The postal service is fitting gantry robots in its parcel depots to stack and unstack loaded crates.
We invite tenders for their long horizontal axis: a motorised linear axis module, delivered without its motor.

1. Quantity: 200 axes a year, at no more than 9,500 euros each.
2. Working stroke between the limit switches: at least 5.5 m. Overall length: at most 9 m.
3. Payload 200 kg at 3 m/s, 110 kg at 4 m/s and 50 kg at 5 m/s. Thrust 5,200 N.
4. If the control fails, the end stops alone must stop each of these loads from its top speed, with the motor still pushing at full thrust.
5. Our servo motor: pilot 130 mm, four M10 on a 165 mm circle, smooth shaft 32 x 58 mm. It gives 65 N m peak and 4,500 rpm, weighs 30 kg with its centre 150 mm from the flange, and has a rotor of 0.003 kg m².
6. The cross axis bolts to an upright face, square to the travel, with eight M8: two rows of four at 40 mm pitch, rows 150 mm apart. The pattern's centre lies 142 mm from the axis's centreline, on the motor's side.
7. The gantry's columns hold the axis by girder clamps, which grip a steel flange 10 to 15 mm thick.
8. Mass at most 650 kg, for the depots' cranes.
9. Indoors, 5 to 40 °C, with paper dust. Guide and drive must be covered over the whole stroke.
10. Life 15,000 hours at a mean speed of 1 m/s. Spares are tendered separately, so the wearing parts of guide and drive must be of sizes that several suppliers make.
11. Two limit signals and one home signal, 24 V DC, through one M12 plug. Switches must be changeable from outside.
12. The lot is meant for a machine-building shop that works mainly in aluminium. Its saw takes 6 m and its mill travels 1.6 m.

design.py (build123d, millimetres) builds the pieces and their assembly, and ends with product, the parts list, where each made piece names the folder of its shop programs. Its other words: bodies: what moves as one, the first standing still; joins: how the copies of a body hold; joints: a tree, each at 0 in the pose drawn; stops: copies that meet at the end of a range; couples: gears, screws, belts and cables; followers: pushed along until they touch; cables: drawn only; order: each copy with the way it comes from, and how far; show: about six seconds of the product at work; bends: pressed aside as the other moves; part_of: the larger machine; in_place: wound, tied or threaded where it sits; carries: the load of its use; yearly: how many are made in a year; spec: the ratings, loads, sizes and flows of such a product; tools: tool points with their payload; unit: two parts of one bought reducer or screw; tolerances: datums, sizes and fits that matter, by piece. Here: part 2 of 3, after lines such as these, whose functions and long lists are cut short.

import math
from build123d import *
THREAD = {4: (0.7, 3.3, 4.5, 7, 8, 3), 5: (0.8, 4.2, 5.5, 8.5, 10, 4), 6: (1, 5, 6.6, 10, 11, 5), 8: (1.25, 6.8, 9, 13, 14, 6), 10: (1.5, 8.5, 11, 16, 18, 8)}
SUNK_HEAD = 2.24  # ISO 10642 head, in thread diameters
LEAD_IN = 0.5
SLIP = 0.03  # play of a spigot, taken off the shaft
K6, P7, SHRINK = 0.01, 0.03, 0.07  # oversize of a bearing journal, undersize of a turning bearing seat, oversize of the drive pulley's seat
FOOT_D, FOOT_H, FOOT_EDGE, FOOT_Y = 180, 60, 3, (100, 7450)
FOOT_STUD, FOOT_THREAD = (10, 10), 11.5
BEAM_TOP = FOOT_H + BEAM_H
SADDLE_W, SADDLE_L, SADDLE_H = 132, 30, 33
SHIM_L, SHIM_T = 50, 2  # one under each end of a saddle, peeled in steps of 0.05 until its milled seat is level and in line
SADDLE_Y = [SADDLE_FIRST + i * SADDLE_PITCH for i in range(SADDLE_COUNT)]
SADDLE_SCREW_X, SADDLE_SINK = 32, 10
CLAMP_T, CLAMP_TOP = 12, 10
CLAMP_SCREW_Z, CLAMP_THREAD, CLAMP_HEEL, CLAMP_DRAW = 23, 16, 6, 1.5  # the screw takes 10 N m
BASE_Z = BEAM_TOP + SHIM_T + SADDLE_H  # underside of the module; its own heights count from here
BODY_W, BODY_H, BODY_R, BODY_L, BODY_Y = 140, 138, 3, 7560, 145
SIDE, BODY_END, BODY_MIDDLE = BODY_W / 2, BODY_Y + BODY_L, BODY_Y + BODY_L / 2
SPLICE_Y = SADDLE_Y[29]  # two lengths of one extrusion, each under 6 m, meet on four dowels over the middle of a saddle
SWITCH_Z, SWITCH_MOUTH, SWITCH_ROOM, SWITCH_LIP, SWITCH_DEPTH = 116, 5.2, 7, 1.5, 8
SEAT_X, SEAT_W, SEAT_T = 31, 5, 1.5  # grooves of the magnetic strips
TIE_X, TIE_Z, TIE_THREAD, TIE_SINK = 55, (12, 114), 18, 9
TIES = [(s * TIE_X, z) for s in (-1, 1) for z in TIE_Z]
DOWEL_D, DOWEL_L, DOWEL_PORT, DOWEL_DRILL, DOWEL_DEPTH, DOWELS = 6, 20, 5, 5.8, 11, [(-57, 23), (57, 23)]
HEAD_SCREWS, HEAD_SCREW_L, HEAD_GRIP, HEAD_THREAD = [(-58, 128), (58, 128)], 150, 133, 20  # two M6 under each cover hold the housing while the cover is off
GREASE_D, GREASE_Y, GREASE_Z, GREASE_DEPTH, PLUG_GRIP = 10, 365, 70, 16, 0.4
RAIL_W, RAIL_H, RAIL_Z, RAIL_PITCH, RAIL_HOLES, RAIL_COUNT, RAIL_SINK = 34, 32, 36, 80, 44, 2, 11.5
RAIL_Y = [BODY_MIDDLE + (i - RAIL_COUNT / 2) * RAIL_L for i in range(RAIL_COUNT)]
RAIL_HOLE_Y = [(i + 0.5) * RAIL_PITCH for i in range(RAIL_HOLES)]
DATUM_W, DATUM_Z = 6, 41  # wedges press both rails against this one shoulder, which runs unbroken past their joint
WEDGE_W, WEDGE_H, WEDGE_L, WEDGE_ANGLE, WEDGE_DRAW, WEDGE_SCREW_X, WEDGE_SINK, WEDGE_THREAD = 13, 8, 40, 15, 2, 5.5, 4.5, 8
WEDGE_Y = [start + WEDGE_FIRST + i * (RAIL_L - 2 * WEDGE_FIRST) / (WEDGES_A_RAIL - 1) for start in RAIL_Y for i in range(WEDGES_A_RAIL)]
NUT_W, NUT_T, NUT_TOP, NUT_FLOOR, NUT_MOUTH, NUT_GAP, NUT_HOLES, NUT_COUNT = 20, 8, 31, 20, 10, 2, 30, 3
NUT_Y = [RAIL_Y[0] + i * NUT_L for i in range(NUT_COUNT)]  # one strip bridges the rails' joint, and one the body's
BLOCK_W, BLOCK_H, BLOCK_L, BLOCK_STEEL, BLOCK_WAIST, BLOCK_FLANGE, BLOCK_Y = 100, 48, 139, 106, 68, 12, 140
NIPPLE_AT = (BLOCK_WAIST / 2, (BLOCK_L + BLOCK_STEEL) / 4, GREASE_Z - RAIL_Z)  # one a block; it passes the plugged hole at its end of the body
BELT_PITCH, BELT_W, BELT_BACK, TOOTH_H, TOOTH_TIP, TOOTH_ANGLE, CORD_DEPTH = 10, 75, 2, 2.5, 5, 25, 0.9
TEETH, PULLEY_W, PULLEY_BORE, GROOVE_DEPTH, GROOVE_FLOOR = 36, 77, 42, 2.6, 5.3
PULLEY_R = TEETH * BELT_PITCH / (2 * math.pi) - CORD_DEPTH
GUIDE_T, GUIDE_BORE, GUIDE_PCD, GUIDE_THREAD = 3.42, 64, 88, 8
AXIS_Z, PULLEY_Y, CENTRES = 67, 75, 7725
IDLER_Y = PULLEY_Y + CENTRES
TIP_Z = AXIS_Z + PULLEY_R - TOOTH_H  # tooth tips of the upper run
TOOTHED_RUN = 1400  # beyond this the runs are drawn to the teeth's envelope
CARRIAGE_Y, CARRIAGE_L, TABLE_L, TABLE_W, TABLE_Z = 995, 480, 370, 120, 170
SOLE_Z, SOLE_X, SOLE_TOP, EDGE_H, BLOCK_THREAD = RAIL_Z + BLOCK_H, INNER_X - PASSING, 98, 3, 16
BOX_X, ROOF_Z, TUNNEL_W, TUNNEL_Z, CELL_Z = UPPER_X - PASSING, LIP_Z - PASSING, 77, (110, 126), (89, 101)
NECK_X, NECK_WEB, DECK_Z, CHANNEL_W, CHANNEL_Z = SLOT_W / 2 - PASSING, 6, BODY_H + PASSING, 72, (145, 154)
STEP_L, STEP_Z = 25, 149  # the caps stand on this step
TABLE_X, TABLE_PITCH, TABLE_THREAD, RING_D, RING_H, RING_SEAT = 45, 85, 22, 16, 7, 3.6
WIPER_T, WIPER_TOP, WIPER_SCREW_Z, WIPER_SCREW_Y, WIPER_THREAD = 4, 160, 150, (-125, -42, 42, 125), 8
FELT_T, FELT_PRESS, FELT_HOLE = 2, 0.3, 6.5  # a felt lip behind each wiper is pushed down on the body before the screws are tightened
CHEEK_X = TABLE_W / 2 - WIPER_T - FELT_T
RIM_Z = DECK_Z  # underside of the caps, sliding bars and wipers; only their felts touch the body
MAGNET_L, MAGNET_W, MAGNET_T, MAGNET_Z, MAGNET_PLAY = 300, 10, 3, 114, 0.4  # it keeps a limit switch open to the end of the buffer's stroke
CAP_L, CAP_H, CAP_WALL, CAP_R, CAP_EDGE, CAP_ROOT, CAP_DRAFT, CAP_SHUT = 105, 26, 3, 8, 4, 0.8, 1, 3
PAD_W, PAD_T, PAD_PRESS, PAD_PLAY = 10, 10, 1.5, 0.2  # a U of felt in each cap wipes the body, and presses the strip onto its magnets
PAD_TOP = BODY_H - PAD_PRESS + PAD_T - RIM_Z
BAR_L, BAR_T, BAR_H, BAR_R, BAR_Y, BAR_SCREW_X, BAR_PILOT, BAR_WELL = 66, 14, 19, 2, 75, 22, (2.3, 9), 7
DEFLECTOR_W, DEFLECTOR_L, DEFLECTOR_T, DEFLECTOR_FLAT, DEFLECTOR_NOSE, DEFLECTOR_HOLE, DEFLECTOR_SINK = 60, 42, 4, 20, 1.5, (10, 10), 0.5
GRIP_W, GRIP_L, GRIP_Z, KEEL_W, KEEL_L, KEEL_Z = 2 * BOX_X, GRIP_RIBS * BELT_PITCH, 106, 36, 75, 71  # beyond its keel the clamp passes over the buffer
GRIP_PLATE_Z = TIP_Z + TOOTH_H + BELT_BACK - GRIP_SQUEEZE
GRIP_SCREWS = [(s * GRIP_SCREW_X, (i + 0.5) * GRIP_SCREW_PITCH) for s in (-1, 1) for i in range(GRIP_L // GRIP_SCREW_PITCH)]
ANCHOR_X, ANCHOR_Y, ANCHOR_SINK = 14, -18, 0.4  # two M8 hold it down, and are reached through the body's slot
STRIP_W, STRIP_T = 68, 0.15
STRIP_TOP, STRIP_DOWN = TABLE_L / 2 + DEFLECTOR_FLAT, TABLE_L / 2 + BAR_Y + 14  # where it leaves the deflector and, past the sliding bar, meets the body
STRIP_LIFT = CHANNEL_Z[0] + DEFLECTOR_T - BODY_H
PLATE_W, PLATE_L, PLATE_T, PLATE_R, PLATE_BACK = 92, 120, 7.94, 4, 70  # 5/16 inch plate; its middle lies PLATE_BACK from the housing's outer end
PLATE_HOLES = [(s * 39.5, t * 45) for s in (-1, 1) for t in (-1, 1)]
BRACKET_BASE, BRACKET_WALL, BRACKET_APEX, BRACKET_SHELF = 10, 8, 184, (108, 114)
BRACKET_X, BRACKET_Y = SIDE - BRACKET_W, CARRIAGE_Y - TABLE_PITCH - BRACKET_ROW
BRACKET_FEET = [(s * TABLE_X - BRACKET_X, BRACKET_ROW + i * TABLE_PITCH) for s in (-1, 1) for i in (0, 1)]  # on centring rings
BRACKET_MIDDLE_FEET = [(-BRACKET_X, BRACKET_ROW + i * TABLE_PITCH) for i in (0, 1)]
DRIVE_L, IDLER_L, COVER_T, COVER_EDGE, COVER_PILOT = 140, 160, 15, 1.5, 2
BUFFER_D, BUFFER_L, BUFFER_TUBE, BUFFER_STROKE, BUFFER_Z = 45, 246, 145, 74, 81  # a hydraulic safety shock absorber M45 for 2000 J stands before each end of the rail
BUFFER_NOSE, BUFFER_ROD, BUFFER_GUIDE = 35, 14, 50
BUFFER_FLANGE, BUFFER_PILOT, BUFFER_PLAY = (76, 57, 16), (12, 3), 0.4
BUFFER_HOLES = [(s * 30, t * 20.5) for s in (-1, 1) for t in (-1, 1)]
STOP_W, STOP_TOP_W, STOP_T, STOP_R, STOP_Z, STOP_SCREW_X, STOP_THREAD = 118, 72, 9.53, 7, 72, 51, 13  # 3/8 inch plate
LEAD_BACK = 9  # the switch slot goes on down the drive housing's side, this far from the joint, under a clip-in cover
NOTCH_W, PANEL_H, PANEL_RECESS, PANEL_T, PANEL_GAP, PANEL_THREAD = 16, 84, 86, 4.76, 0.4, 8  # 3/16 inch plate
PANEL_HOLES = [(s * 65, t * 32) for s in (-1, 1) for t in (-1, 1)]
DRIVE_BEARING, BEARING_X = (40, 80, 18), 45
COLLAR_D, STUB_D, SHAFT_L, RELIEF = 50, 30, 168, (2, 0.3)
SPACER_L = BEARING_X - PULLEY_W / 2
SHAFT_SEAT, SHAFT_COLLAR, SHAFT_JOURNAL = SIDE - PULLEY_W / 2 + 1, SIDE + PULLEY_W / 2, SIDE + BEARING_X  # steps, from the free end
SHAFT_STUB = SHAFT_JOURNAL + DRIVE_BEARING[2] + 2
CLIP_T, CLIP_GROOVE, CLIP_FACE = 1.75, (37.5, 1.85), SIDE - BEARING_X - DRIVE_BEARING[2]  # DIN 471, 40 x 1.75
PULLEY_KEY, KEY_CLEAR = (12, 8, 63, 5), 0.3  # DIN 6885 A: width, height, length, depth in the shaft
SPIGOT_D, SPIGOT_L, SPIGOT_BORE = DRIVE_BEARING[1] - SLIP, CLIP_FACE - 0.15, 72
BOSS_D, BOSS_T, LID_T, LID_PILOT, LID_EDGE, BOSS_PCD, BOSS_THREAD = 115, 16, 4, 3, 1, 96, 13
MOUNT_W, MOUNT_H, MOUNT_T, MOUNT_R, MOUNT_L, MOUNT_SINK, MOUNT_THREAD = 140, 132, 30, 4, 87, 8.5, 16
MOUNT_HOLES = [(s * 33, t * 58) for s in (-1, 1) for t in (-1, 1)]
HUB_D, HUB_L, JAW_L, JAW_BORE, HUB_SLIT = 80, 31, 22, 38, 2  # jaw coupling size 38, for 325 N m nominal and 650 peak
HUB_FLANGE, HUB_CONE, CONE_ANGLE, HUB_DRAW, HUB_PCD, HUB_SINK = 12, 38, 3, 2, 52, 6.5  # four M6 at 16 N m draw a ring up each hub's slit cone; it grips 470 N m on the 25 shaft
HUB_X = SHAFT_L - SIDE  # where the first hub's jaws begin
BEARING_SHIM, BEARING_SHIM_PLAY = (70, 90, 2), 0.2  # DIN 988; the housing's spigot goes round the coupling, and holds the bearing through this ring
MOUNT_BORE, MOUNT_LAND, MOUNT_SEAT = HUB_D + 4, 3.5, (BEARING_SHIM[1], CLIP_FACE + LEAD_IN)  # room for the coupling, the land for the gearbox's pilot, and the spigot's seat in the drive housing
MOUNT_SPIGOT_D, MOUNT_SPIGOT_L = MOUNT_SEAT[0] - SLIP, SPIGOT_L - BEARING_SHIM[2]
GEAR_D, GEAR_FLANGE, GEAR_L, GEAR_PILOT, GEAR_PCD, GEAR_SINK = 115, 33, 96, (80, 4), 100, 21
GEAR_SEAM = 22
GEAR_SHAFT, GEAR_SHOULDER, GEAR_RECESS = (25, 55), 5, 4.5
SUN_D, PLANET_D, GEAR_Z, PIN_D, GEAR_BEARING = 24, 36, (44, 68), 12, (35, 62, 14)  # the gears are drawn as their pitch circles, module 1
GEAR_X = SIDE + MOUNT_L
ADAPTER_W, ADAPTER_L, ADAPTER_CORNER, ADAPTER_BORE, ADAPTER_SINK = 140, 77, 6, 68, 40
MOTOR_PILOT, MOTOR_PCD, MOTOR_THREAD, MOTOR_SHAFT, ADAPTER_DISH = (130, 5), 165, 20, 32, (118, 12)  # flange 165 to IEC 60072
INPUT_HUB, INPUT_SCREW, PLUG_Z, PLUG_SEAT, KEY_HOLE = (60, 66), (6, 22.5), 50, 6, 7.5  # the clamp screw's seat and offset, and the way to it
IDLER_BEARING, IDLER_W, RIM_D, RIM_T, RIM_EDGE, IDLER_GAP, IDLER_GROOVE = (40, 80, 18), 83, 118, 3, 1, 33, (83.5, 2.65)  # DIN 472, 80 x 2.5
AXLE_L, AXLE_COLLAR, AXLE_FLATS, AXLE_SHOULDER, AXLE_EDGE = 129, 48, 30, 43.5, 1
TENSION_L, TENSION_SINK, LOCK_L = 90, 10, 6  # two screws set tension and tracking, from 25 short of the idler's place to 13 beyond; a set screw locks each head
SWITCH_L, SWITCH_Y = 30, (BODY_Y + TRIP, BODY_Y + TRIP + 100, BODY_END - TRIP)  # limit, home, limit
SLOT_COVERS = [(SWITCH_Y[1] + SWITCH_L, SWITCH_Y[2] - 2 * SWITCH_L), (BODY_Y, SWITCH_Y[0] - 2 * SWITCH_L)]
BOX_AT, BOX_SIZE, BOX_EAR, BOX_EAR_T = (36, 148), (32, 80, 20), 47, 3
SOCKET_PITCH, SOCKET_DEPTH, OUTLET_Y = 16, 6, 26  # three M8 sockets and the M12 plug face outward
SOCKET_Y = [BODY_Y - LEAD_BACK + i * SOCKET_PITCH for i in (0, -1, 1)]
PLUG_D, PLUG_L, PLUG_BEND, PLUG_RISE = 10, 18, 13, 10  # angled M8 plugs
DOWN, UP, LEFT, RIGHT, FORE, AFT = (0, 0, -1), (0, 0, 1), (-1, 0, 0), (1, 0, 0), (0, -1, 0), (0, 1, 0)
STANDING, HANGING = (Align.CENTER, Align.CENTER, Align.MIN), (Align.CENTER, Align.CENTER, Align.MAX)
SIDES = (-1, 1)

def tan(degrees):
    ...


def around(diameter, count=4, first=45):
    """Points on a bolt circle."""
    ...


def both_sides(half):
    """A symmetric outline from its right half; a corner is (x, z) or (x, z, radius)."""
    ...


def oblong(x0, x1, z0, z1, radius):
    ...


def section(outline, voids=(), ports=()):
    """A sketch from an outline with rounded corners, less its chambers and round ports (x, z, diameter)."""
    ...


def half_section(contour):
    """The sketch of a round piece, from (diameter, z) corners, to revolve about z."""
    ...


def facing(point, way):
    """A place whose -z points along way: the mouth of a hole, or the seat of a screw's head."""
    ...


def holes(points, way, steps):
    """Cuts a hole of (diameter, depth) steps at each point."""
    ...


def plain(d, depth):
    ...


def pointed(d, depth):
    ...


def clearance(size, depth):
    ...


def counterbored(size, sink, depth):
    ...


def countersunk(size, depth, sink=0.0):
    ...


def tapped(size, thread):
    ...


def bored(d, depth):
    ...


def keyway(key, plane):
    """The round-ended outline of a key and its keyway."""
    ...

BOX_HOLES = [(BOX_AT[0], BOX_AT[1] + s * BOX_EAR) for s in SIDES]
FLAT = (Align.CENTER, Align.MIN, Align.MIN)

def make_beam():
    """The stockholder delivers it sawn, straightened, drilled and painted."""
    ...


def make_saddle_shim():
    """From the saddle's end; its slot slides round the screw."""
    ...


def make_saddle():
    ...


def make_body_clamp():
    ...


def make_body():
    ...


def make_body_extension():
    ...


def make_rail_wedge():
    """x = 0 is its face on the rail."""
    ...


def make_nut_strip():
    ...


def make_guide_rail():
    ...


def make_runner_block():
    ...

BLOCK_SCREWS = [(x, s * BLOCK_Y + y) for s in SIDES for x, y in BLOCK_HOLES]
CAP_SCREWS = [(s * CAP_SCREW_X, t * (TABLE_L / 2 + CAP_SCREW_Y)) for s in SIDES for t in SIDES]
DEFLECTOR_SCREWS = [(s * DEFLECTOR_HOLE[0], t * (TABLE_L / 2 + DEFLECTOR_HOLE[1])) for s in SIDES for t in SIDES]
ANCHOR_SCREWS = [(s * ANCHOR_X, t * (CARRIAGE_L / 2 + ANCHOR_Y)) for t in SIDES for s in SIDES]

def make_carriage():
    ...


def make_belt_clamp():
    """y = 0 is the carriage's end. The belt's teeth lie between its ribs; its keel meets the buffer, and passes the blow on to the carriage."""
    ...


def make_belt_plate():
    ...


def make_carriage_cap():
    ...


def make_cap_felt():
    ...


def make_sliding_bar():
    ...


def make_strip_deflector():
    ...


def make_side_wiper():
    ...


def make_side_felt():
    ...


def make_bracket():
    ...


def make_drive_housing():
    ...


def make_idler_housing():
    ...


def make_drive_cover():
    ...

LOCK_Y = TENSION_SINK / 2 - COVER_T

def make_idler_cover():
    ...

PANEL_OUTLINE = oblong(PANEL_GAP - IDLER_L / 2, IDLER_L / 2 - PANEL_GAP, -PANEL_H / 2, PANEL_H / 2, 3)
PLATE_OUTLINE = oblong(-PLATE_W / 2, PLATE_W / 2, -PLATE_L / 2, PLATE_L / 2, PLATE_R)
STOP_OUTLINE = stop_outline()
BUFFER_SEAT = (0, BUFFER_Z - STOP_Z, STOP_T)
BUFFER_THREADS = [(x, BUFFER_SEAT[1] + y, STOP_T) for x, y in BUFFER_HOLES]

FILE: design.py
def make_idler_side_plate():
    with BuildPart() as plate:
        extrude(section(PANEL_OUTLINE), PANEL_T, dir=UP)
        holes([(x, y, PANEL_T) for x, y in PANEL_HOLES], DOWN, countersunk(4, PANEL_T))
    return plate.part


def make_strip_clamp():
    with BuildPart() as plate:
        extrude(section(PLATE_OUTLINE), PLATE_T, dir=UP)
        holes([(x, y, PLATE_T) for x, y in PLATE_HOLES], DOWN, countersunk(5, PLATE_T))
    return plate.part


def make_buffer_plate():
    with BuildPart() as plate:
        extrude(section(STOP_OUTLINE), STOP_T, dir=UP)
        holes([(s * STOP_SCREW_X, 0, STOP_T) for s in SIDES], DOWN, countersunk(5, STOP_T))
        holes([BUFFER_SEAT], DOWN, plain(BUFFER_PILOT[0] + BUFFER_PLAY, STOP_T))
        holes(BUFFER_THREADS, DOWN, plain(8, STOP_T))
    return plate.part


# ================================================================ Drive: round pieces lie along their own z, with +x upward in the product


def pulley_outline():
    """AT10 grooves."""
    root, mouth = PULLEY_R - GROOVE_DEPTH, GROOVE_FLOOR / 2 + GROOVE_DEPTH * tan(TOOTH_ANGLE)
    groove = [Vector(PULLEY_R, -mouth), Vector(root, -GROOVE_FLOOR / 2), Vector(root, GROOVE_FLOOR / 2), Vector(PULLEY_R, mouth)]
    return [tuple(p.rotate(Axis.Z, 360 * i / TEETH))[:2] for i in range(TEETH) for p in groove]


KEYWAY_TO = PULLEY_BORE / 2 + PULLEY_KEY[1] - PULLEY_KEY[3] + KEY_CLEAR


def make_drive_pulley():
    with BuildPart() as pulley:
        extrude(section(pulley_outline()), PULLEY_W, dir=UP)
        Cylinder(PULLEY_R, PULLEY_W, align=STANDING, mode=Mode.INTERSECT)
        holes([(0, 0, 0)], UP, bored(PULLEY_BORE, PULLEY_W / 2))
        holes([(0, 0, PULLEY_W)], DOWN, bored(PULLEY_BORE, PULLEY_W / 2))
        Box(KEYWAY_TO, PULLEY_KEY[0], PULLEY_W, align=(Align.MIN, Align.CENTER, Align.MIN), mode=Mode.SUBTRACT)
        for z, way in ((0, UP), (PULLEY_W, DOWN)):
            holes([(x, y, z) for x, y in around(GUIDE_PCD)], way, tapped(4, GUIDE_THREAD))
    return pulley.part


def make_pulley_flange():
    with BuildPart() as flange:
        revolve(half_section(oblong_ring(GUIDE_BORE, RIM_D, 0, GUIDE_T)))
        holes([(x, y, GUIDE_T) for x, y in around(GUIDE_PCD)], DOWN, countersunk(4, GUIDE_T))
    return flange.part


def shaft_contour(stock=0.0):
    """From the free end to the coupling; stock stands on the journals, the pulley's seat and the stub, which are ground."""
    journal, seat, stub, c = DRIVE_BEARING[0] + K6 + 2 * stock, PULLEY_BORE + SHRINK + 2 * stock, STUB_D + 2 * stock, 1
    end, edge = DRIVE_BEARING[0] + K6 - 2 * c, c + stock
    return [(end, 0), (journal, edge), (journal, SHAFT_SEAT + stock), (seat, SHAFT_SEAT + edge), (seat, SHAFT_COLLAR), (COLLAR_D, SHAFT_COLLAR), (COLLAR_D, SHAFT_JOURNAL),
            (journal, SHAFT_JOURNAL), (journal, SHAFT_STUB - edge), (end, SHAFT_STUB), (STUB_D + 3, SHAFT_STUB), (stub, SHAFT_STUB + 1.5 - stock), (stub, SHAFT_L - edge), (STUB_D - 2 * c, SHAFT_L)]


RELIEF_D = DRIVE_BEARING[0] - 2 * RELIEF[1]
SHAFT_GROOVES = [(CLIP_GROOVE[0], CLIP_FACE - CLIP_GROOVE[1], CLIP_FACE), (RELIEF_D, SHAFT_SEAT - RELIEF[0], SHAFT_SEAT),
                 (PULLEY_BORE - 2 * RELIEF[1], SHAFT_COLLAR - RELIEF[0], SHAFT_COLLAR), (RELIEF_D, SHAFT_JOURNAL, SHAFT_JOURNAL + RELIEF[0])]
KEY_FLOOR = Plane((PULLEY_BORE / 2 - PULLEY_KEY[3], 0, SIDE), x_dir=UP, z_dir=RIGHT)


def make_drive_shaft():
    with BuildPart() as shaft:
        revolve(half_section([(0, 0), *shaft_contour(), (0, SHAFT_L)]))
        for d, z0, z1 in SHAFT_GROOVES:
            revolve(half_section(oblong_ring(d, COLLAR_D, z0, z1)), mode=Mode.SUBTRACT)
        extrude(keyway(PULLEY_KEY, KEY_FLOOR), PULLEY_KEY[1], mode=Mode.SUBTRACT)
    return shaft.part


def oblong_ring(bore, outside, z0, z1):
    return [(bore, z0), (outside, z0), (outside, z1), (bore, z1)]


SPACER_BORE = DRIVE_BEARING[0] + 0.1


def make_pulley_spacer():
    with BuildPart() as spacer:
        revolve(half_section(oblong_ring(SPACER_BORE, COLLAR_D, 0, SPACER_L)))
    return spacer.part


def make_bearing_flange():
    c = LEAD_IN
    with BuildPart() as flange:
        revolve(half_section([(SPIGOT_BORE, -SPIGOT_L), (SPIGOT_D - 2 * c, -SPIGOT_L), (SPIGOT_D, c - SPIGOT_L), (SPIGOT_D, 0), (BOSS_D, 0), (BOSS_D, BOSS_T), (SPIGOT_BORE, BOSS_T)]))
        holes([(x, y, BOSS_T) for x, y in around(BOSS_PCD)], DOWN, clearance(6, BOSS_T))
    return flange.part


LID_PILOT_D = SPIGOT_BORE - 0.2


def make_bearing_lid():
    c = LEAD_IN
    with BuildPart() as lid:
        revolve(half_section([(0, -LID_PILOT), (LID_PILOT_D - 2 * c, -LID_PILOT), (LID_PILOT_D, c - LID_PILOT), (LID_PILOT_D, 0), (BOSS_D, 0), (BOSS_D, LID_T - LID_EDGE), (BOSS_D - 2 * LID_EDGE, LID_T), (0, LID_T)]))
        holes([(x, y, LID_T) for x, y in around(BOSS_PCD)], DOWN, countersunk(6, LID_T))
    return lid.part


MOUNT_OUTLINE = oblong(-MOUNT_H / 2, MOUNT_H / 2, -MOUNT_W / 2, MOUNT_W / 2, MOUNT_R)


def make_coupling_housing():
    with BuildPart() as housing:
        extrude(section(MOUNT_OUTLINE), MOUNT_T, dir=UP)
        Cylinder(GEAR_D / 2, MOUNT_L, align=STANDING)
        Cylinder(MOUNT_SPIGOT_D / 2, MOUNT_SPIGOT_L, align=HANGING)
        chamfer(housing.edges().group_by(Axis.Z)[0], LEAD_IN)
        holes([(0, 0, MOUNT_L)], DOWN, [*bored(GEAR_PILOT[0], MOUNT_LAND), (MOUNT_BORE, MOUNT_LAND), (MOUNT_BORE, MOUNT_L + MOUNT_SPIGOT_L)])
        holes([(x, y, MOUNT_T) for x, y in MOUNT_HOLES], DOWN, counterbored(8, MOUNT_SINK, MOUNT_T))
        with BuildSketch(Plane.XY.offset(GEAR_SINK)):  # the gearbox screws' heads lie in pockets that open into the bore
            with PolarLocations(0, 2, start_angle=45, angular_range=180):
                SlotCenterToCenter(GEAR_PCD, THREAD[10][4])
        extrude(amount=-GEAR_SINK - MOUNT_SPIGOT_L, mode=Mode.SUBTRACT)
        holes([(x, y, GEAR_SINK) for x, y in around(GEAR_PCD)], UP, clearance(10, MOUNT_L))
    return housing.part


PLUG_AT = (-ADAPTER_W / 2, INPUT_SCREW[1], PLUG_Z)  # a key reaches the motor clamp from below


def adapter_outline():
    a, b = ADAPTER_W / 2, ADAPTER_W / 2 - ADAPTER_CORNER
    return both_sides([(b, -a), (a, -b), (a, b), (b, a)])


def make_motor_adapter():
    with BuildPart() as adapter:
        extrude(section(adapter_outline()), ADAPTER_L, dir=UP)
        holes([(0, 0, 0)], UP, bored(GEAR_PILOT[0], GEAR_RECESS))
        holes([(0, 0, ADAPTER_L)], DOWN, [*bored(*MOTOR_PILOT), (ADAPTER_DISH[0], MOTOR_PILOT[1]), ADAPTER_DISH, (ADAPTER_BORE, ADAPTER_DISH[1]), (ADAPTER_BORE, ADAPTER_L)])
        holes([(x, y, ADAPTER_L) for x, y in around(GEAR_PCD)], DOWN, counterbored(8, ADAPTER_SINK, ADAPTER_L))
        holes([(x, y, ADAPTER_L) for x, y in around(MOTOR_PCD)], DOWN, tapped(10, MOTOR_THREAD))
        holes([PLUG_AT], RIGHT, [(GREASE_D, 0), *pointed(GREASE_D, PLUG_SEAT)])
        holes([PLUG_AT], RIGHT, plain(KEY_HOLE, ADAPTER_W / 2))
    return adapter.part


# ================================================================ Idler


DRUM_D = 2 * (PULLEY_R - TOOTH_H)
IDLER_CLIP = IDLER_GAP / 2 + IDLER_BEARING[2]


def make_idler_pulley():
    end, rim = IDLER_W / 2, IDLER_W / 2 - RIM_T
    with BuildPart() as pulley:
        half = [(DRUM_D, rim), (RIM_D, rim), (RIM_D, end - RIM_EDGE), (RIM_D - 2 * RIM_EDGE, end), (0, end)]
        revolve(half_section([(d, -z) for d, z in reversed(half)] + half))
        for s in SIDES:
            holes([(0, 0, s * end)], (0, 0, -s), bored(IDLER_BEARING[1] - P7, end))
        with Locations(*[(0, 0, s * (IDLER_CLIP + IDLER_GROOVE[1] / 2)) for s in SIDES]):
            Cylinder(IDLER_GROOVE[0] / 2, IDLER_GROOVE[1], mode=Mode.SUBTRACT)
    return pulley.part


AXLE_RELIEF_D = IDLER_BEARING[0] - 2 * RELIEF[1]


def make_idler_axle():
    """Flats above and below run in the housing's slots; the tension screws enter a third."""
    with BuildPart() as axle:
        Cylinder(IDLER_BEARING[0] / 2, AXLE_L)
        chamfer(axle.edges().filter_by(GeomType.CIRCLE), AXLE_EDGE)
        Cylinder(AXLE_COLLAR / 2, IDLER_GAP)
        for s in SIDES:
            revolve(half_section(oblong_ring(AXLE_RELIEF_D, AXLE_COLLAR, s * IDLER_GAP / 2, s * (IDLER_GAP / 2 + RELIEF[0]))), mode=Mode.SUBTRACT)
            with BuildSketch(Plane.XY.offset(s * AXLE_SHOULDER)):
                Circle(AXLE_COLLAR / 2)
                with Locations((0, AXLE_FLATS / 2)):
                    Rectangle(AXLE_FLATS, AXLE_COLLAR, align=(Align.CENTER, Align.MAX), mode=Mode.SUBTRACT)
            extrude(amount=s * AXLE_L / 2, mode=Mode.SUBTRACT)
        holes([(0, AXLE_FLATS / 2, s * TIE_X) for s in SIDES], FORE, plain(10, AXLE_COLLAR))
    return axle.part


# ================================================================ Bought parts


def hexagon_socket(z, key, depth):
    with BuildSketch(Plane.XY.offset(z)) as sketch:
        RegularPolygon(key / 2, 6, major_radius=False)
    return extrude(sketch.sketch, -depth, mode=Mode.SUBTRACT)


def make_cap_screw(size, length):
    """ISO 4762."""
    head, key = THREAD[size][3], THREAD[size][5]
    with BuildPart() as screw:
        revolve(half_section([(0, -length), (size - 1.2, -length), (size, 0.6 - length), (size, 0), (head, 0), (head, 0.9 * size), (head - 0.2 * size, size), (0, size)]))
        hexagon_socket(size, key, 0.55 * size)
    return screw.part


def make_sunk_screw(size, length):
    """ISO 10642."""
    head, key = SUNK_HEAD * size, {4: 2.5, 5: 3, 6: 4, 8: 5}[size]
    with BuildPart() as screw:
        revolve(half_section([(0, -length), (0.8 * size, -length), (size, 0.1 * size - length), (size, (size - head) / 2), (head, 0), (0, 0)]))
        hexagon_socket(0, key, 0.44 * size)
    return screw.part


def make_set_screw(size, length):
    """ISO 4026."""
    with BuildPart() as screw:
        revolve(half_section([(0, -length), (size - 1.2, -length), (size, 0.6 - length), (size, 0), (0, 0)]))
        hexagon_socket(0, size / 2, 0.47 * size)
    return screw.part


def make_hexagon_bolt(size, length):
    """ISO 4017."""
    with BuildPart() as bolt:
        revolve(half_section([(0, -length), (size - 1.2, -length), (size, 0.6 - length), (size, 0), (0, 0)]))
        with BuildSketch():
            RegularPolygon(0.8 * size, 6, major_radius=False)
        extrude(amount=0.7 * size)
    return bolt.part


def make_bar_screw():
    with BuildPart() as screw:
        revolve(half_section([(0, -9.5), (0.6, -9.5), (2.9, -7.2), (2.9, 0), (5.5, 0), (5.5, 1.4), (3.6, 2.4), (0, 2.4)]))
        with Locations((0, 0, 2.4)):
            Box(3, 0.7, 1.3, align=HANGING, mode=Mode.SUBTRACT)
            Box(0.7, 3, 1.3, align=HANGING, mode=Mode.SUBTRACT)
    return screw.part


def make_round(contour):
    """A plain round part from (diameter, z) corners."""
    with BuildPart() as part:
        revolve(half_section(contour))
    return part.part


def make_dowel():
    return make_round([(0, 0), (DOWEL_D - 1.2, 0), (DOWEL_D, 0.6), (DOWEL_D, DOWEL_L - 0.6), (DOWEL_D - 1.2, DOWEL_L), (0, DOWEL_L)])


def make_foot():
    with BuildPart() as foot:
        Cylinder(FOOT_D / 2, FOOT_H, align=STANDING)
        fillet(foot.edges().filter_by(GeomType.CIRCLE), FOOT_EDGE)
        Cylinder(FOOT_STUD[0] / 2, FOOT_H + FOOT_STUD[1], align=STANDING)
    return foot.part


def make_buffer():
    """The shock absorber's cylinder, on its rear flange."""
    (width, height, thickness), (pilot, length) = BUFFER_FLANGE, BUFFER_PILOT
    with BuildPart() as cylinder:
        Box(width, height, thickness, align=STANDING)
        Cylinder(BUFFER_D / 2, BUFFER_TUBE, align=STANDING)
        Cylinder(pilot / 2, length, align=HANGING)
        for end in (0, -1):
            chamfer(cylinder.edges().group_by(Axis.Z)[end], LEAD_IN)
        holes([(x, y, thickness) for x, y in BUFFER_HOLES], DOWN, clearance(8, thickness))
        holes([(0, 0, BUFFER_TUBE)], DOWN, plain(BUFFER_ROD, BUFFER_TUBE - thickness))
    return cylinder.part


def make_buffer_rod():
    """Its head lands on the cylinder at the end of the stroke."""
    # The piston, the oil and the return spring inside are left out
    inner, neck, rod = BUFFER_TUBE - BUFFER_GUIDE, BUFFER_TUBE + BUFFER_STROKE, BUFFER_ROD - SLIP
    return make_round([(0, inner), (rod, inner), (rod, neck), (BUFFER_NOSE, neck), (BUFFER_NOSE, BUFFER_L - LEAD_IN), (BUFFER_NOSE - 2 * LEAD_IN, BUFFER_L), (0, BUFFER_L)])


def make_inner_ring(bore, outside, width):
    # Its row of balls and their cage are drawn as a ridge on it
    middle, ball = (bore + outside) / 2, 0.3 * (outside - bore)
    return make_round([(bore + 1, 0), (middle - 0.6 * ball, 0), (middle - 0.6 * ball, width / 2 - 0.4 * ball), (middle + ball, width / 2 - 0.4 * ball), (middle + ball, width / 2 + 0.4 * ball),
                       (middle - 0.6 * ball, width / 2 + 0.4 * ball), (middle - 0.6 * ball, width), (bore + 1, width), (bore, width - 0.5), (bore, 0.5)])


def make_outer_ring(bore, outside, width):
    """With its two seals."""
    middle, ball = (bore + outside) / 2, 0.3 * (outside - bore)
    lip, land, race, track = middle - 0.6 * ball + 0.1, middle + 0.6 * ball, middle + ball + 0.04, 0.4 * ball + 0.02
    half = [(outside, 0.5), (outside - 1, 0), (land, 0), (land, 0.5), (lip, 0.5), (lip, 1.5), (land, 1.5), (land, width / 2 - track), (race, width / 2 - track)]
    return make_round(half + [(d, width - z) for d, z in reversed(half)])


def make_circlip(bore, outside, thickness):
    # An even ring, without its lugs
    with BuildPart() as clip:
        revolve(half_section(oblong_ring(bore, outside, 0, thickness)), revolution_arc=345)
    return clip.part


def make_key(key):
    with BuildPart() as part:
        extrude(keyway(key, Plane.XY), key[1])
    return part.part


def jaws(first, width=22):
    """Four sectors between the coupling's bore and rim."""
    with BuildSketch() as sketch:
        with PolarLocations(0, 4, start_angle=first):
            Polygon((0, 0), (HUB_D, -HUB_D * tan(width / 2)), (HUB_D, HUB_D * tan(width / 2)), align=None)
        Circle(HUB_D / 2, mode=Mode.INTERSECT)
        Circle(JAW_BORE / 2 + 4, mode=Mode.SUBTRACT)
    return sketch.sketch


def cone(depth):
    """Diameter of a hub's cone, so far behind its jaws."""
    return HUB_CONE - 2 * (depth - HUB_FLANGE) * tan(CONE_ANGLE)


def hub_screws(first_jaw):
    return around(HUB_PCD, 4, first_jaw + 45)


def make_coupling_hub(bore, first_jaw):
    """Its jaws stand on z = 0, and its screws go in between them."""
    with BuildPart() as hub:
        revolve(half_section([(bore, 0), (HUB_D, 0), (HUB_D, -HUB_FLANGE), (HUB_CONE, -HUB_FLANGE), (cone(HUB_L), -HUB_L), (bore + 1, -HUB_L), (bore, LEAD_IN - HUB_L)]))
        with Locations((0, 0, -HUB_FLANGE)):
            Box(HUB_D, HUB_SLIT, HUB_L, align=HANGING, mode=Mode.SUBTRACT)
        holes([(x, y, 0) for x, y in hub_screws(first_jaw)], DOWN, counterbored(6, HUB_SINK, HUB_FLANGE))
        extrude(jaws(first_jaw), JAW_L, dir=UP)
    return hub.part


def make_hub_ring(first_jaw):
    top = HUB_FLANGE + HUB_DRAW
    with BuildPart() as ring:
        revolve(half_section([(cone(top), -top), (HUB_D, -top), (HUB_D, -HUB_L), (cone(HUB_L), -HUB_L)]))
        holes([(x, y, -top) for x, y in hub_screws(first_jaw)], DOWN, plain(6, HUB_L))
    return ring.part


def make_coupling_spider():
    with BuildPart() as spider:
        revolve(half_section(oblong_ring(JAW_BORE, HUB_D - 1, 0, JAW_L + 1)))
        for first in (0, 45):
            extrude(jaws(first), JAW_L + 1, dir=UP, mode=Mode.SUBTRACT)
    return spider.part


def make_gearbox_flange():
    bore, outside, width = GEAR_BEARING
    with BuildPart() as flange:
        revolve(half_section([(bore + 0.2, -GEAR_PILOT[1]), (GEAR_PILOT[0] - 1, -GEAR_PILOT[1]), (GEAR_PILOT[0] - SLIP, LEAD_IN - GEAR_PILOT[1]), (GEAR_PILOT[0] - SLIP, 0), (GEAR_D - 1, 0), (GEAR_D, 0.5),
                              (GEAR_D, GEAR_SEAM - 0.5), (GEAR_D - 1, GEAR_SEAM), (GEAR_D, GEAR_SEAM + 0.5),
                              (GEAR_D, GEAR_FLANGE), (outside, GEAR_FLANGE), (outside, GEAR_FLANGE - 2 * width - 1), (outside - 8, GEAR_FLANGE - 2 * width - 1), (outside - 8, 2), (bore + 0.2, 2)]))
        holes([(x, y, 0) for x, y in around(GEAR_PCD)], UP, plain(10, 18))
    return flange.part


def make_gearbox_ring_gear():
    outside, width, ring, end = *GEAR_BEARING[1:], SUN_D + 2 * PLANET_D + 0.2, GEAR_L + GEAR_PILOT[1]
    with BuildPart() as housing:
        revolve(half_section([(ring, GEAR_FLANGE), (GEAR_D, GEAR_FLANGE), (GEAR_D, GEAR_L), (GEAR_PILOT[0] - SLIP, GEAR_L), (GEAR_PILOT[0] - SLIP, end - LEAD_IN), (GEAR_PILOT[0] - 1, end),
                              (outside, end), (outside, end - width), (outside - 8, end - width), (outside - 8, GEAR_Z[1] + 4), (ring, GEAR_Z[1] + 4)]))
        holes([(x, y, GEAR_L) for x, y in around(GEAR_PCD)], DOWN, plain(8, 15))
    return housing.part


PLANETS = around(SUN_D + PLANET_D, 3, 0)
INPUT_SEAT = (-INPUT_SCREW[0], INPUT_SCREW[1], GEAR_L + PLUG_Z)


def make_gearbox_output():
    """Shaft and planet carrier."""
    (d, length), journal, carrier = GEAR_SHAFT, GEAR_BEARING[0], SUN_D + PLANET_D + 2 * PIN_D
    with BuildPart() as shaft:
        revolve(half_section([(0, -length), (d - 2, -length), (d, 1 - length), (d, -GEAR_SHOULDER), (journal, -GEAR_SHOULDER), (journal, GEAR_FLANGE), (journal + 6, GEAR_FLANGE), (journal + 6, GEAR_FLANGE + 2),
                              (carrier, GEAR_FLANGE + 2), (carrier, GEAR_Z[0] - 0.5), (0, GEAR_Z[0] - 0.5)]))
        with Locations(*[(x, y, GEAR_Z[0] - 0.5) for x, y in PLANETS]):
            Cylinder(PIN_D / 2, GEAR_Z[1] - GEAR_Z[0] + 2, align=STANDING)
    return shaft.part


def make_gearbox_input():
    """Sun and the slit hub that grips the motor's shaft."""
    journal, begins, end = GEAR_BEARING[0], GEAR_L + GEAR_PILOT[1] + 1, GEAR_L + INPUT_HUB[1]
    with BuildPart() as shaft:
        revolve(half_section([(0, GEAR_Z[0]), (SUN_D - 0.2, GEAR_Z[0]), (SUN_D - 0.2, GEAR_Z[1] + 4), (journal, GEAR_Z[1] + 4), (journal, begins), (INPUT_HUB[0], begins), (INPUT_HUB[0], end),
                              (MOTOR_SHAFT + 2, end), (MOTOR_SHAFT, end - 1), (MOTOR_SHAFT, begins + 8), (0, begins + 8)]))
        with Locations((0, 0, end)):
            Box(HUB_SLIT, INPUT_HUB[0], 30, align=(Align.CENTER, Align.MIN, Align.MAX), mode=Mode.SUBTRACT)
        radius = INPUT_HUB[0] / 2
        holes([(-radius, *INPUT_SEAT[1:])], RIGHT, [*counterbored(8, radius - INPUT_SCREW[0], radius), (8, radius), (8, 2 * radius)])
    return shaft.part

def make_belt():
    """The origin is the drive pulley's centre."""
    # Its two ends lie in the belt clamps, and none of it inside the carriage; it is drawn as one loop that stands still
    tip, root = TOOTH_TIP / 2, TOOTH_TIP / 2 + TOOTH_H * tan(TOOTH_ANGLE)
    tooth = [Vector(root, PULLEY_R), Vector(tip, DRUM_D / 2), Vector(-tip, DRUM_D / 2), Vector(-root, PULLEY_R)]
    bent = [Vector(p.X, math.sqrt(PULLEY_R**2 - root**2)) if p.Y == PULLEY_R else p for p in tooth]
    run = [Vector(CENTRES, DRUM_D / 2), *[p + Vector(y, 0) for y in range(TOOTHED_RUN, 0, -BELT_PITCH) for p in tooth][2:], *tooth[:2]]
    wrap = [p.rotate(Axis.Z, 360 * i / TEETH) for i in range(TEETH // 2 + 1) for p in bent][2:-2]
    with BuildPart() as belt:
        with BuildSketch(Plane.YZ):
            with Locations((CENTRES / 2, 0)):
                SlotCenterToCenter(CENTRES, 2 * (PULLEY_R + BELT_BACK))
            with BuildLine():
                Polyline(*run, *wrap, *[Vector(p.X, -p.Y) for p in reversed(run)])
                ThreePointArc((CENTRES, -DRUM_D / 2), (CENTRES + DRUM_D / 2, 0), (CENTRES, DRUM_D / 2))
            make_face(mode=Mode.SUBTRACT)
        extrude(amount=BELT_W / 2, both=True)
    return belt.part


STRIP_ENDS = (BODY_Y - DRIVE_L + PLATE_BACK - PLATE_L / 2 + 2, BODY_END + IDLER_L - PLATE_BACK + PLATE_L / 2 - 2)


def make_cover_strip():
    """Flat on the body but for the wave that the carriage lifts. The origin is under the carriage's middle."""
    middle = (STRIP_TOP + STRIP_DOWN) / 2
    with BuildPart() as strip:
        with BuildSketch(Plane.YZ):
            with BuildLine():
                for z in (0, STRIP_T):
                    Line((-STRIP_TOP, z + STRIP_LIFT), (STRIP_TOP, z + STRIP_LIFT))
                    for s, end in zip(SIDES, STRIP_ENDS):
                        TangentArc((s * STRIP_TOP, z + STRIP_LIFT), (s * middle, z + STRIP_LIFT / 2), tangent=(s, 0))
                        TangentArc((s * STRIP_DOWN, z), (s * middle, z + STRIP_LIFT / 2), tangent=(-s, 0))
                        Line((s * STRIP_DOWN, z), (end - CARRIAGE_Y, z))
                for end in STRIP_ENDS:
                    Line((end - CARRIAGE_Y, 0), (end - CARRIAGE_Y, STRIP_T))
            make_face()
        extrude(amount=STRIP_W / 2, both=True)
    return strip.part


def make_magnetic_strip():
    with BuildPart() as strip:
        Box(SEAT_W - 0.2, BODY_L, SEAT_T, align=FLAT)
    return strip.part


def make_slot_piece(length, depth):
    """A switch or a cover for the switch slot; x = 0 is the body's side."""
    with BuildPart() as piece:
        Box(SWITCH_LIP, length, SWITCH_MOUTH, align=(Align.MAX, Align.CENTER, Align.CENTER))
        with Locations((-SWITCH_LIP, 0, 0)):  # its spring clips are drawn as one solid barb
            Box(depth, length, SWITCH_MOUTH + 1, align=(Align.MAX, Align.CENTER, Align.CENTER))
    return piece.part


def make_switch_magnet():
    with BuildPart() as magnet:
        Box(MAGNET_T, MAGNET_L, MAGNET_W, align=(Align.MAX, Align.CENTER, Align.CENTER))
    return magnet.part


SOCKETS = [(BOX_SIZE[0] / 2, y - BOX_AT[1], BOX_SIZE[2] / 2) for y in SOCKET_Y]


def make_distributor():
    w, length, h = BOX_SIZE
    with BuildPart() as box:
        with BuildSketch():
            RectangleRounded(w, length, 3)
        extrude(amount=h)
        with BuildSketch():
            SlotCenterToCenter(2 * BOX_EAR, 14, rotation=90)
        extrude(amount=BOX_EAR_T)
        holes([(0, s * BOX_EAR, BOX_EAR_T) for s in SIDES], DOWN, clearance(5, BOX_EAR_T))
        holes(SOCKETS, LEFT, plain(8, SOCKET_DEPTH + 1))  # M8 sockets, 3 poles; their keyed inserts are left out
        with Locations(facing((w / 2, OUTLET_Y, h / 2), LEFT)):
            Cylinder(6, 9, align=STANDING)  # M12 plug, A-coded
        holes([(w / 2 + 9, OUTLET_Y, h / 2)], LEFT, plain(9, 8))
        with Locations(*[facing((w / 2 + 1, OUTLET_Y + y, h / 2 + z), LEFT) for y, z in [(0, 0), *around(5)]]):
            Cylinder(0.5, 6, align=STANDING)
        with Locations((w / 2 + 1, OUTLET_Y, h / 2 + 4.3)):
            Box(8, 1.5, 1.2, align=(Align.MIN, Align.CENTER, Align.CENTER))  # key
    return box.part


def make_lead_plug():
    """Its coupling nut bears on z = 0, and the lead leaves along x."""
    with BuildPart() as plug:
        revolve(half_section([(0, -SOCKET_DEPTH), (8, -SOCKET_DEPTH), (8, 0), (PLUG_D, 0), (PLUG_D, 6), (PLUG_D - 1, 6), (PLUG_D - 1, PLUG_L - 1), (PLUG_D - 3, PLUG_L), (0, PLUG_L)]))
        with Locations(facing((0, 0, PLUG_BEND), LEFT)):
            Cone(3.5, 2.5, PLUG_RISE, align=STANDING)
    return plug.part


# ================================================================ Places


def on_module(x, y, z):
    return (x, y, BASE_Z + z)


def on_shaft(x, y=PULLEY_Y, way=-1):
    """A round piece on a cross axis: its z points to the left, or with way = 1 to the right."""
    return Plane(on_module(x, y, AXIS_Z), x_dir=UP, z_dir=(way, 0, 0)).location


TURNED = Rot(0, 0, 180)
DRIVE_END, IDLER_END = Pos(on_module(0, BODY_Y, 0)), Pos(on_module(0, BODY_END, 0)) * TURNED
HEADS = ((DRIVE_END, DRIVE_L), (IDLER_END, IDLER_L))
CARRIAGE = Pos(on_module(0, CARRIAGE_Y, 0))
CARRIAGE_WAYS = (CARRIAGE * TURNED, CARRIAGE)
SADDLES = [Pos(0, y, BEAM_TOP + SHIM_T) for y in SADDLE_Y]
CLAMPS = [place * turn * Pos(SADDLE_W / 2, 0, 0) for turn in (TURNED, Rot(0, 0, 0)) for place in SADDLES]
BLOCKS = [way * Pos(0, BLOCK_Y, RAIL_Z) for way in CARRIAGE_WAYS]
CAPS = [way * Pos(0, TABLE_L / 2, RIM_Z) for way in CARRIAGE_WAYS]
GRIPS = [way * Pos(0, CARRIAGE_L / 2, 0) for way in CARRIAGE_WAYS]
WEDGES = [Pos(on_module(-RAIL_W / 2, y, DATUM_Z - WEDGE_H)) for y in WEDGE_Y]
DISTRIBUTOR = Pos(*BOX_AT, BEAM_TOP)
BRACKET = Pos(on_module(BRACKET_X, BRACKET_Y, TABLE_Z))
PLATES = [end * Pos(0, PLATE_BACK - length, BODY_H + STRIP_T) for end, length in HEADS]
STOPS = [end * Plane((0, -STOP_T, STOP_Z), x_dir=LEFT, z_dir=AFT).location for end, _ in HEADS]
BUFFERS = [place * Pos(BUFFER_SEAT) for place in STOPS]
PANELS = [Plane(on_module(s * (SIDE - PANEL_T), BODY_END + IDLER_L / 2, AXIS_Z), x_dir=AFT, z_dir=(s, 0, 0)).location for s in SIDES]
SHAFT, MOUNT, GEARBOX, ADAPTER, BOSS, IDLER = on_shaft(SIDE), on_shaft(-SIDE), on_shaft(-GEAR_X), on_shaft(-GEAR_X - GEAR_L), on_shaft(SIDE, way=1), on_shaft(0, IDLER_Y)
GUIDES = [on_shaft(s * PULLEY_W / 2, way=s) for s in SIDES]
HUBS, FIRST_JAWS = [on_shaft(-HUB_X), on_shaft(-HUB_X - JAW_L - 1, way=1)], (0, 45)
GEAR_BEARINGS = [GEARBOX * Pos(0, 0, z - GEAR_BEARING[2]) for z in (GEAR_FLANGE - GEAR_BEARING[2] - 1, GEAR_FLANGE, GEAR_L + GEAR_PILOT[1])]


if __name__ == "__main__":
    saddle_shim, saddle, body_clamp, nut_strip, rail_wedge = make_saddle_shim(), make_saddle(), make_body_clamp(), make_nut_strip(), make_rail_wedge()
    guide_rail, runner_block, belt_clamp, belt_plate, carriage_cap = make_guide_rail(), make_runner_block(), make_belt_clamp(), make_belt_plate(), make_carriage_cap()
    sliding_bar, strip_deflector, side_wiper, side_felt, cap_felt = make_sliding_bar(), make_strip_deflector(), make_side_wiper(), make_side_felt(), make_cap_felt()
    idler_side_plate, strip_clamp, buffer_plate, pulley_flange = make_idler_side_plate(), make_strip_clamp(), make_buffer_plate(), make_pulley_flange()
    foot, dowel, magnetic_strip, bar_screw, lead_plug = make_foot(), make_dowel(), make_magnetic_strip(), make_bar_screw(), make_lead_plug()
    hexagon_bolt, set_screw = make_hexagon_bolt(5, 10), make_set_screw(5, LOCK_L)
    cap_screw = {size: make_cap_screw(*size) for size in ((4, 12), (5, 10), (5, 25), (6, 20), (6, HEAD_SCREW_L), (8, 16), (8, 25), (8, 35), (8, 50), (8, 160), (8, 180), (10, 25), (10, 30), (10, 80), (10, TENSION_L))}
    sunk_screw = {size: make_sunk_screw(*size) for size in ((4, 8), (4, 10), (4, 12), (5, 16), (5, 20), (6, 30), (8, 25), (8, 30))}
    drive_inner, drive_outer = make_inner_ring(*DRIVE_BEARING), make_outer_ring(*DRIVE_BEARING)
    idler_inner, idler_outer = make_inner_ring(*IDLER_BEARING), make_outer_ring(*IDLER_BEARING)
    gear_inner, gear_outer = make_inner_ring(*GEAR_BEARING), make_outer_ring(*GEAR_BEARING)
    idler_clip, switch = make_circlip(IDLER_BEARING[1] - 9, IDLER_GROOVE[0], 2.5), make_slot_piece(SWITCH_L, 3)
    planet = make_round(oblong_ring(PIN_D, PLANET_D - 0.2, *GEAR_Z))
    centring_ring = make_round(oblong_ring(THREAD[10][2], RING_D, -RING_H / 2, RING_H / 2))
    plug = make_round([(0, -4), (GREASE_D - 0.5, -4), (GREASE_D + PLUG_GRIP, -3), (GREASE_D + PLUG_GRIP, 0), (GREASE_D + 3, 0), (GREASE_D + 2, 1), (0, 1)])
    slot_covers = [Pos(on_module(SIDE, (start + end) / 2, SWITCH_Z)) * make_slot_piece(end - start, 1) for start, end in SLOT_COVERS]
    nipple = make_round([(1.5, -5), (6, -5), (6, 0), (8, 0), (8, 6), (6, 6), (1.5, 3)])
    buffer, buffer_rod = make_buffer(), make_buffer_rod()
    assembly = Compound(children=[
        *[Pos(0, y, 0) * foot for y in FOOT_Y],  # Foot
        Pos(0, 0, FOOT_H) * make_beam(),  # Beam-1
        *[place * Pos(0, 0, -SHIM_T) * saddle_shim for place in CLAMPS],  # Saddle shim
        *[place * saddle for place in SADDLES],  # Saddle
        *[place * Pos(s * SADDLE_SCREW_X, 0, SADDLE_H - SADDLE_SINK) * cap_screw[8, 35] for place in SADDLES for s in SIDES],  # Saddle screw
        *[place * body_clamp for place in CLAMPS],  # Body clamp
        *[place * facing((CLAMP_T, 0, CLAMP_SCREW_Z), LEFT) * sunk_screw[8, 25] for place in CLAMPS],  # Clamp screw
        DRIVE_END * make_body(),  # Body-1
        Pos(on_module(0, SPLICE_Y, 0)) * make_body_extension(),  # Body extension-1
        *[facing(on_module(x, y + DOWEL_L / 2, z), AFT) * dowel for y, points in ((BODY_Y, DOWELS), (SPLICE_Y, DOWELS + HEAD_SCREWS), (BODY_END, DOWELS)) for x, z in points],  # Dowel
        *[end * facing((-SIDE, GREASE_Y, GREASE_Z), RIGHT) * plug for end, _ in HEADS],  # Grease plug
        *[Pos(on_module(s * SEAT_X, BODY_Y, BODY_H - SEAT_T)) * magnetic_strip for s in SIDES],  # Magnetic strip
        *[Pos(on_module(0, y, NUT_TOP - NUT_T)) * nut_strip for y in NUT_Y],  # Nut strip
        *[Pos(on_module(0, y, RAIL_Z)) * guide_rail for y in RAIL_Y],  # Guide rail
        *[Pos(on_module(0, start + y, RAIL_Z + RAIL_H - RAIL_SINK)) * cap_screw[8, 35] for start in RAIL_Y for y in RAIL_HOLE_Y],  # Rail screw
        *[place * rail_wedge for place in WEDGES],  # Rail wedge
        *[place * Pos(-WEDGE_SCREW_X, 0, WEDGE_H - WEDGE_SINK) * cap_screw[4, 12] for place in WEDGES],  # Wedge screw
        CARRIAGE * make_carriage(),  # Carriage-1
        *[place * runner_block for place in BLOCKS],  # Runner block
        *[CARRIAGE * facing((x, y, SOLE_Z - BLOCK_FLANGE), UP) * cap_screw[8, 25] for x, y in BLOCK_SCREWS],  # Block screw
        *[place * facing(NIPPLE_AT, LEFT) * nipple for place in BLOCKS],  # Grease nipple
        *[place * belt_clamp for place in GRIPS],  # Belt clamp
        *[place * Pos(0, GRIP_L / 2, GRIP_PLATE_Z) * belt_plate for place in GRIPS],  # Belt plate
        *[place * facing((x, y, GRIP_Z), UP) * cap_screw[5, 25] for place in GRIPS for x, y in GRIP_SCREWS],  # Belt plate screw
        *[CARRIAGE * Pos(x, y, TIP_Z - ANCHOR_SINK) * sunk_screw[8, 30] for x, y in ANCHOR_SCREWS],  # Anchor screw
        CARRIAGE * Pos(BOX_X, 0, MAGNET_Z) * make_switch_magnet(),  # Switch magnet-1
        *[way * Pos(0, TABLE_L / 2, CHANNEL_Z[0]) * strip_deflector for way in CARRIAGE_WAYS],  # Strip deflector
        *[CARRIAGE * Pos(x, y, CHANNEL_Z[0] + DEFLECTOR_T - DEFLECTOR_SINK) * sunk_screw[4, 8] for x, y in DEFLECTOR_SCREWS],  # Deflector screw
        *[place * carriage_cap for place in CAPS],  # Carriage cap
        *[CARRIAGE * Pos(x, y, STEP_Z + CAP_WALL) * cap_screw[5, 10] for x, y in CAP_SCREWS],  # Cap screw
        *[place * Pos(0, BAR_Y, 0) * sliding_bar for place in CAPS],  # Sliding bar
        *[place * Pos(s * BAR_SCREW_X, BAR_Y, BAR_H + CAP_WALL) * bar_screw for place in CAPS for s in SIDES],  # Bar screw
        *[place * Pos(0, 0, PAD_TOP - PAD_T) * cap_felt for place in CAPS],  # Cap felt
        *[way * Plane((CHEEK_X, 0, WIPER_SCREW_Z), x_dir=AFT, z_dir=RIGHT).location * side_felt for way in CARRIAGE_WAYS],  # Side felt
        *[way * Pos(CHEEK_X + FELT_T, 0, RIM_Z) * side_wiper for way in CARRIAGE_WAYS],  # Side wiper
        *[way * facing((TABLE_W / 2, y, WIPER_SCREW_Z), LEFT) * sunk_screw[4, 12] for way in CARRIAGE_WAYS for y in WIPER_SCREW_Y],  # Wiper screw
        BRACKET * make_bracket(),  # Bracket-1
        *[BRACKET * Pos(x, y, 0) * centring_ring for x, y in BRACKET_FEET],  # Centring ring
        *[BRACKET * Pos(x, y, BRACKET_BASE) * cap_screw[10, 30] for x, y in BRACKET_FEET],  # Bracket screw
        *[BRACKET * Pos(x, y, BRACKET_BASE) * cap_screw[10, 25] for x, y in BRACKET_MIDDLE_FEET],  # Middle bracket screw
        Pos(on_module(0, PULLEY_Y, AXIS_Z)) * make_belt(),  # Belt-1
        CARRIAGE * Pos(0, 0, BODY_H) * make_cover_strip(),  # Cover strip-1
        *[place * strip_clamp for place in PLATES],  # Strip clamp
        *[place * Pos(x, y, PLATE_T) * sunk_screw[5, 16] for place in PLATES for x, y in PLATE_HOLES],  # Strip clamp screw
        *[place * buffer_plate for place in STOPS],  # Buffer plate
        *[place * Pos(s * STOP_SCREW_X, 0, STOP_T) * sunk_screw[5, 20] for place in STOPS for s in SIDES],  # Buffer plate screw
        *[place * buffer for place in BUFFERS],  # Buffer
        *[place * buffer_rod for place in BUFFERS],  # Buffer rod
        *[place * Pos(x, y, BUFFER_FLANGE[2]) * cap_screw[8, 25] for place in BUFFERS for x, y in BUFFER_HOLES],  # Buffer screw
        *[end * facing((x, -HEAD_GRIP, z), AFT) * cap_screw[6, HEAD_SCREW_L] for end, _ in HEADS for x, z in HEAD_SCREWS],  # Housing screw
        DRIVE_END * make_drive_housing(),  # Drive housing-1
        DRIVE_END * Pos(0, -DRIVE_L, 0) * make_drive_cover(),  # Drive cover-1
        *[DRIVE_END * facing((x, TIE_SINK - COVER_T - DRIVE_L, z), AFT) * cap_screw[8, 160] for x, z in TIES],  # Drive tie screw
        on_shaft(PULLEY_W / 2) * make_drive_pulley(),  # Drive pulley-1
        *[place * pulley_flange for place in GUIDES],  # Pulley flange
        *[place * Pos(x, y, GUIDE_T) * sunk_screw[4, 10] for place in GUIDES for x, y in around(GUIDE_PCD)],  # Pulley flange screw
        SHAFT * make_drive_shaft(),  # Drive shaft-1
        SHAFT * KEY_FLOOR.location * make_key(PULLEY_KEY),  # Pulley key-1
        on_shaft(BEARING_X) * make_pulley_spacer(),  # Pulley spacer-1
        *[on_shaft(s * BEARING_X, way=s) * drive_inner for s in SIDES],  # Drive bearing inner
        *[on_shaft(s * BEARING_X, way=s) * drive_outer for s in SIDES],  # Drive bearing outer
        on_shaft(SIDE - CLIP_FACE, way=1) * make_circlip(CLIP_GROOVE[0], DRIVE_BEARING[0] + 7, CLIP_T),  # Shaft circlip-1
        BOSS * make_bearing_flange(),  # Bearing flange-1
        BOSS * Pos(0, 0, BOSS_T) * make_bearing_lid(),  # Bearing lid-1
        *[BOSS * Pos(x, y, BOSS_T + LID_T) * sunk_screw[6, 30] for x, y in around(BOSS_PCD)],  # Lid screw
        on_shaft(CLIP_FACE - SIDE) * make_round(oblong_ring(BEARING_SHIM[0], BEARING_SHIM[1] - BEARING_SHIM_PLAY, 0, BEARING_SHIM[2])),  # Bearing shim-1
        HUBS[0] * make_coupling_hub(STUB_D, FIRST_JAWS[0]),  # Pulley hub-1
        HUBS[0] * make_hub_ring(FIRST_JAWS[0]),  # Pulley hub ring-1
        HUBS[1] * make_coupling_hub(GEAR_SHAFT[0], FIRST_JAWS[1]),  # Gearbox hub-1
        HUBS[1] * make_hub_ring(FIRST_JAWS[1]),  # Gearbox hub ring-1
        HUBS[0] * make_coupling_spider(),  # Coupling spider-1
        *[place * Pos(x, y, -HUB_SINK) * cap_screw[6, 20] for place, first in zip(HUBS, FIRST_JAWS) for x, y in hub_screws(first)],  # Hub screw
        MOUNT * make_coupling_housing(),  # Coupling housing-1
        *[MOUNT * Pos(x, y, MOUNT_T - MOUNT_SINK) * cap_screw[8, 35] for x, y in MOUNT_HOLES],  # Flange screw
        *[MOUNT * facing((x, y, GEAR_SINK), UP) * cap_screw[10, 80] for x, y in around(GEAR_PCD)],  # Gearbox screw
        GEARBOX * make_gearbox_flange(),  # Gearbox flange-1
        GEARBOX * make_gearbox_ring_gear(),  # Gearbox ring gear-1
        GEARBOX * make_gearbox_output(),  # Gearbox output-1
        GEARBOX * make_gearbox_input(),  # Gearbox input-1
        GEARBOX * facing(INPUT_SEAT, RIGHT) * cap_screw[8, 16],  # Motor clamp screw-1
        *[GEARBOX * Pos(x, y, 0) * planet for x, y in PLANETS],  # Gearbox planet
        *[place * gear_inner for place in GEAR_BEARINGS],  # Gearbox bearing inner
        *[place * gear_outer for place in GEAR_BEARINGS],  # Gearbox bearing outer
        ADAPTER * make_motor_adapter(),  # Motor adapter-1
        *[ADAPTER * Pos(x, y, ADAPTER_L - ADAPTER_SINK) * cap_screw[8, 50] for x, y in around(GEAR_PCD)],  # Adapter screw
        ADAPTER * facing(PLUG_AT, RIGHT) * plug,  # Adapter plug-1
        IDLER_END * make_idler_housing(),  # Idler housing-1
        IDLER_END * Pos(0, -IDLER_L, 0) * make_idler_cover(),  # Idler cover-1
        *[IDLER_END * facing((x, TIE_SINK - COVER_T - IDLER_L, z), AFT) * cap_screw[8, 180] for x, z in TIES],  # Idler tie screw
        *[place * idler_side_plate for place in PANELS],  # Idler side plate
        *[place * Pos(x, y, PANEL_T) * sunk_screw[4, 10] for place in PANELS for x, y in PANEL_HOLES],  # Side plate screw
        IDLER * make_idler_pulley(),  # Idler pulley-1
        IDLER * make_idler_axle(),  # Idler axle-1
        *[on_shaft(s * IDLER_GAP / 2, IDLER_Y, s) * idler_inner for s in SIDES],  # Idler bearing inner
        *[on_shaft(s * IDLER_GAP / 2, IDLER_Y, s) * idler_outer for s in SIDES],  # Idler bearing outer
        *[on_shaft(s * (IDLER_CLIP + 0.1), IDLER_Y, s) * idler_clip for s in SIDES],  # Idler circlip
        *[IDLER_END * facing((s * TIE_X, TENSION_SINK - COVER_T - IDLER_L, AXIS_Z), AFT) * cap_screw[10, TENSION_L] for s in SIDES],  # Tension screw
        *[IDLER_END * facing((s * (TIE_X + THREAD[10][3] / 2 + LOCK_L), LOCK_Y - IDLER_L, AXIS_Z), (-s, 0, 0)) * set_screw for s in SIDES],  # Tension lock screw
        *[Pos(on_module(SIDE, y, SWITCH_Z)) * switch for y in SWITCH_Y[::2]],  # Limit switch
        Pos(on_module(SIDE, SWITCH_Y[1], SWITCH_Z)) * switch,  # Home switch-1
        slot_covers[0],  # Slot cover-1
        slot_covers[1],  # Short slot cover-1
        Pos(on_module(SIDE, BODY_Y - LEAD_BACK, SWITCH_Z / 2)) * Rot(90, 0, 0) * make_slot_piece(SWITCH_Z - SWITCH_ROOM, 1),  # Lead cover-1
        DISTRIBUTOR * make_distributor(),  # Distributor-1
        *[Pos(x, y, BEAM_TOP + BOX_EAR_T) * hexagon_bolt for x, y in BOX_HOLES],  # Distributor screw
        *[DISTRIBUTOR * Plane(socket, x_dir=UP, z_dir=RIGHT).location * lead_plug for socket in SOCKETS],  # Lead plug
    ])


# ================================================================ Product


def copies(name, last, first=1):
    return [f"{name}-{i}" for i in range(first, last + 1)]


def made(name, material, finish):
    return {name: {"folder": name.lower().replace(" ", "_"), "material": material, "finish": finish}}


def bought(name, what, finish="zinc steel", **more):
    return {name: {"bought": what, "finish": finish, **more}}


def thread(size, start, end, male=False, pitch=None):
    return {"male": male, "d": size, "pitch": pitch or THREAD[size][0], "from": list(start), "to": list(end)}


def put(names, way=UP, travel=60):
    return {"put": [names] if isinstance(names, str) else names, "from": list(way), "travel": travel}


def group(name, *steps):
    return {"group": name, "steps": [{"put": steps[0]}, *steps[1:]]}
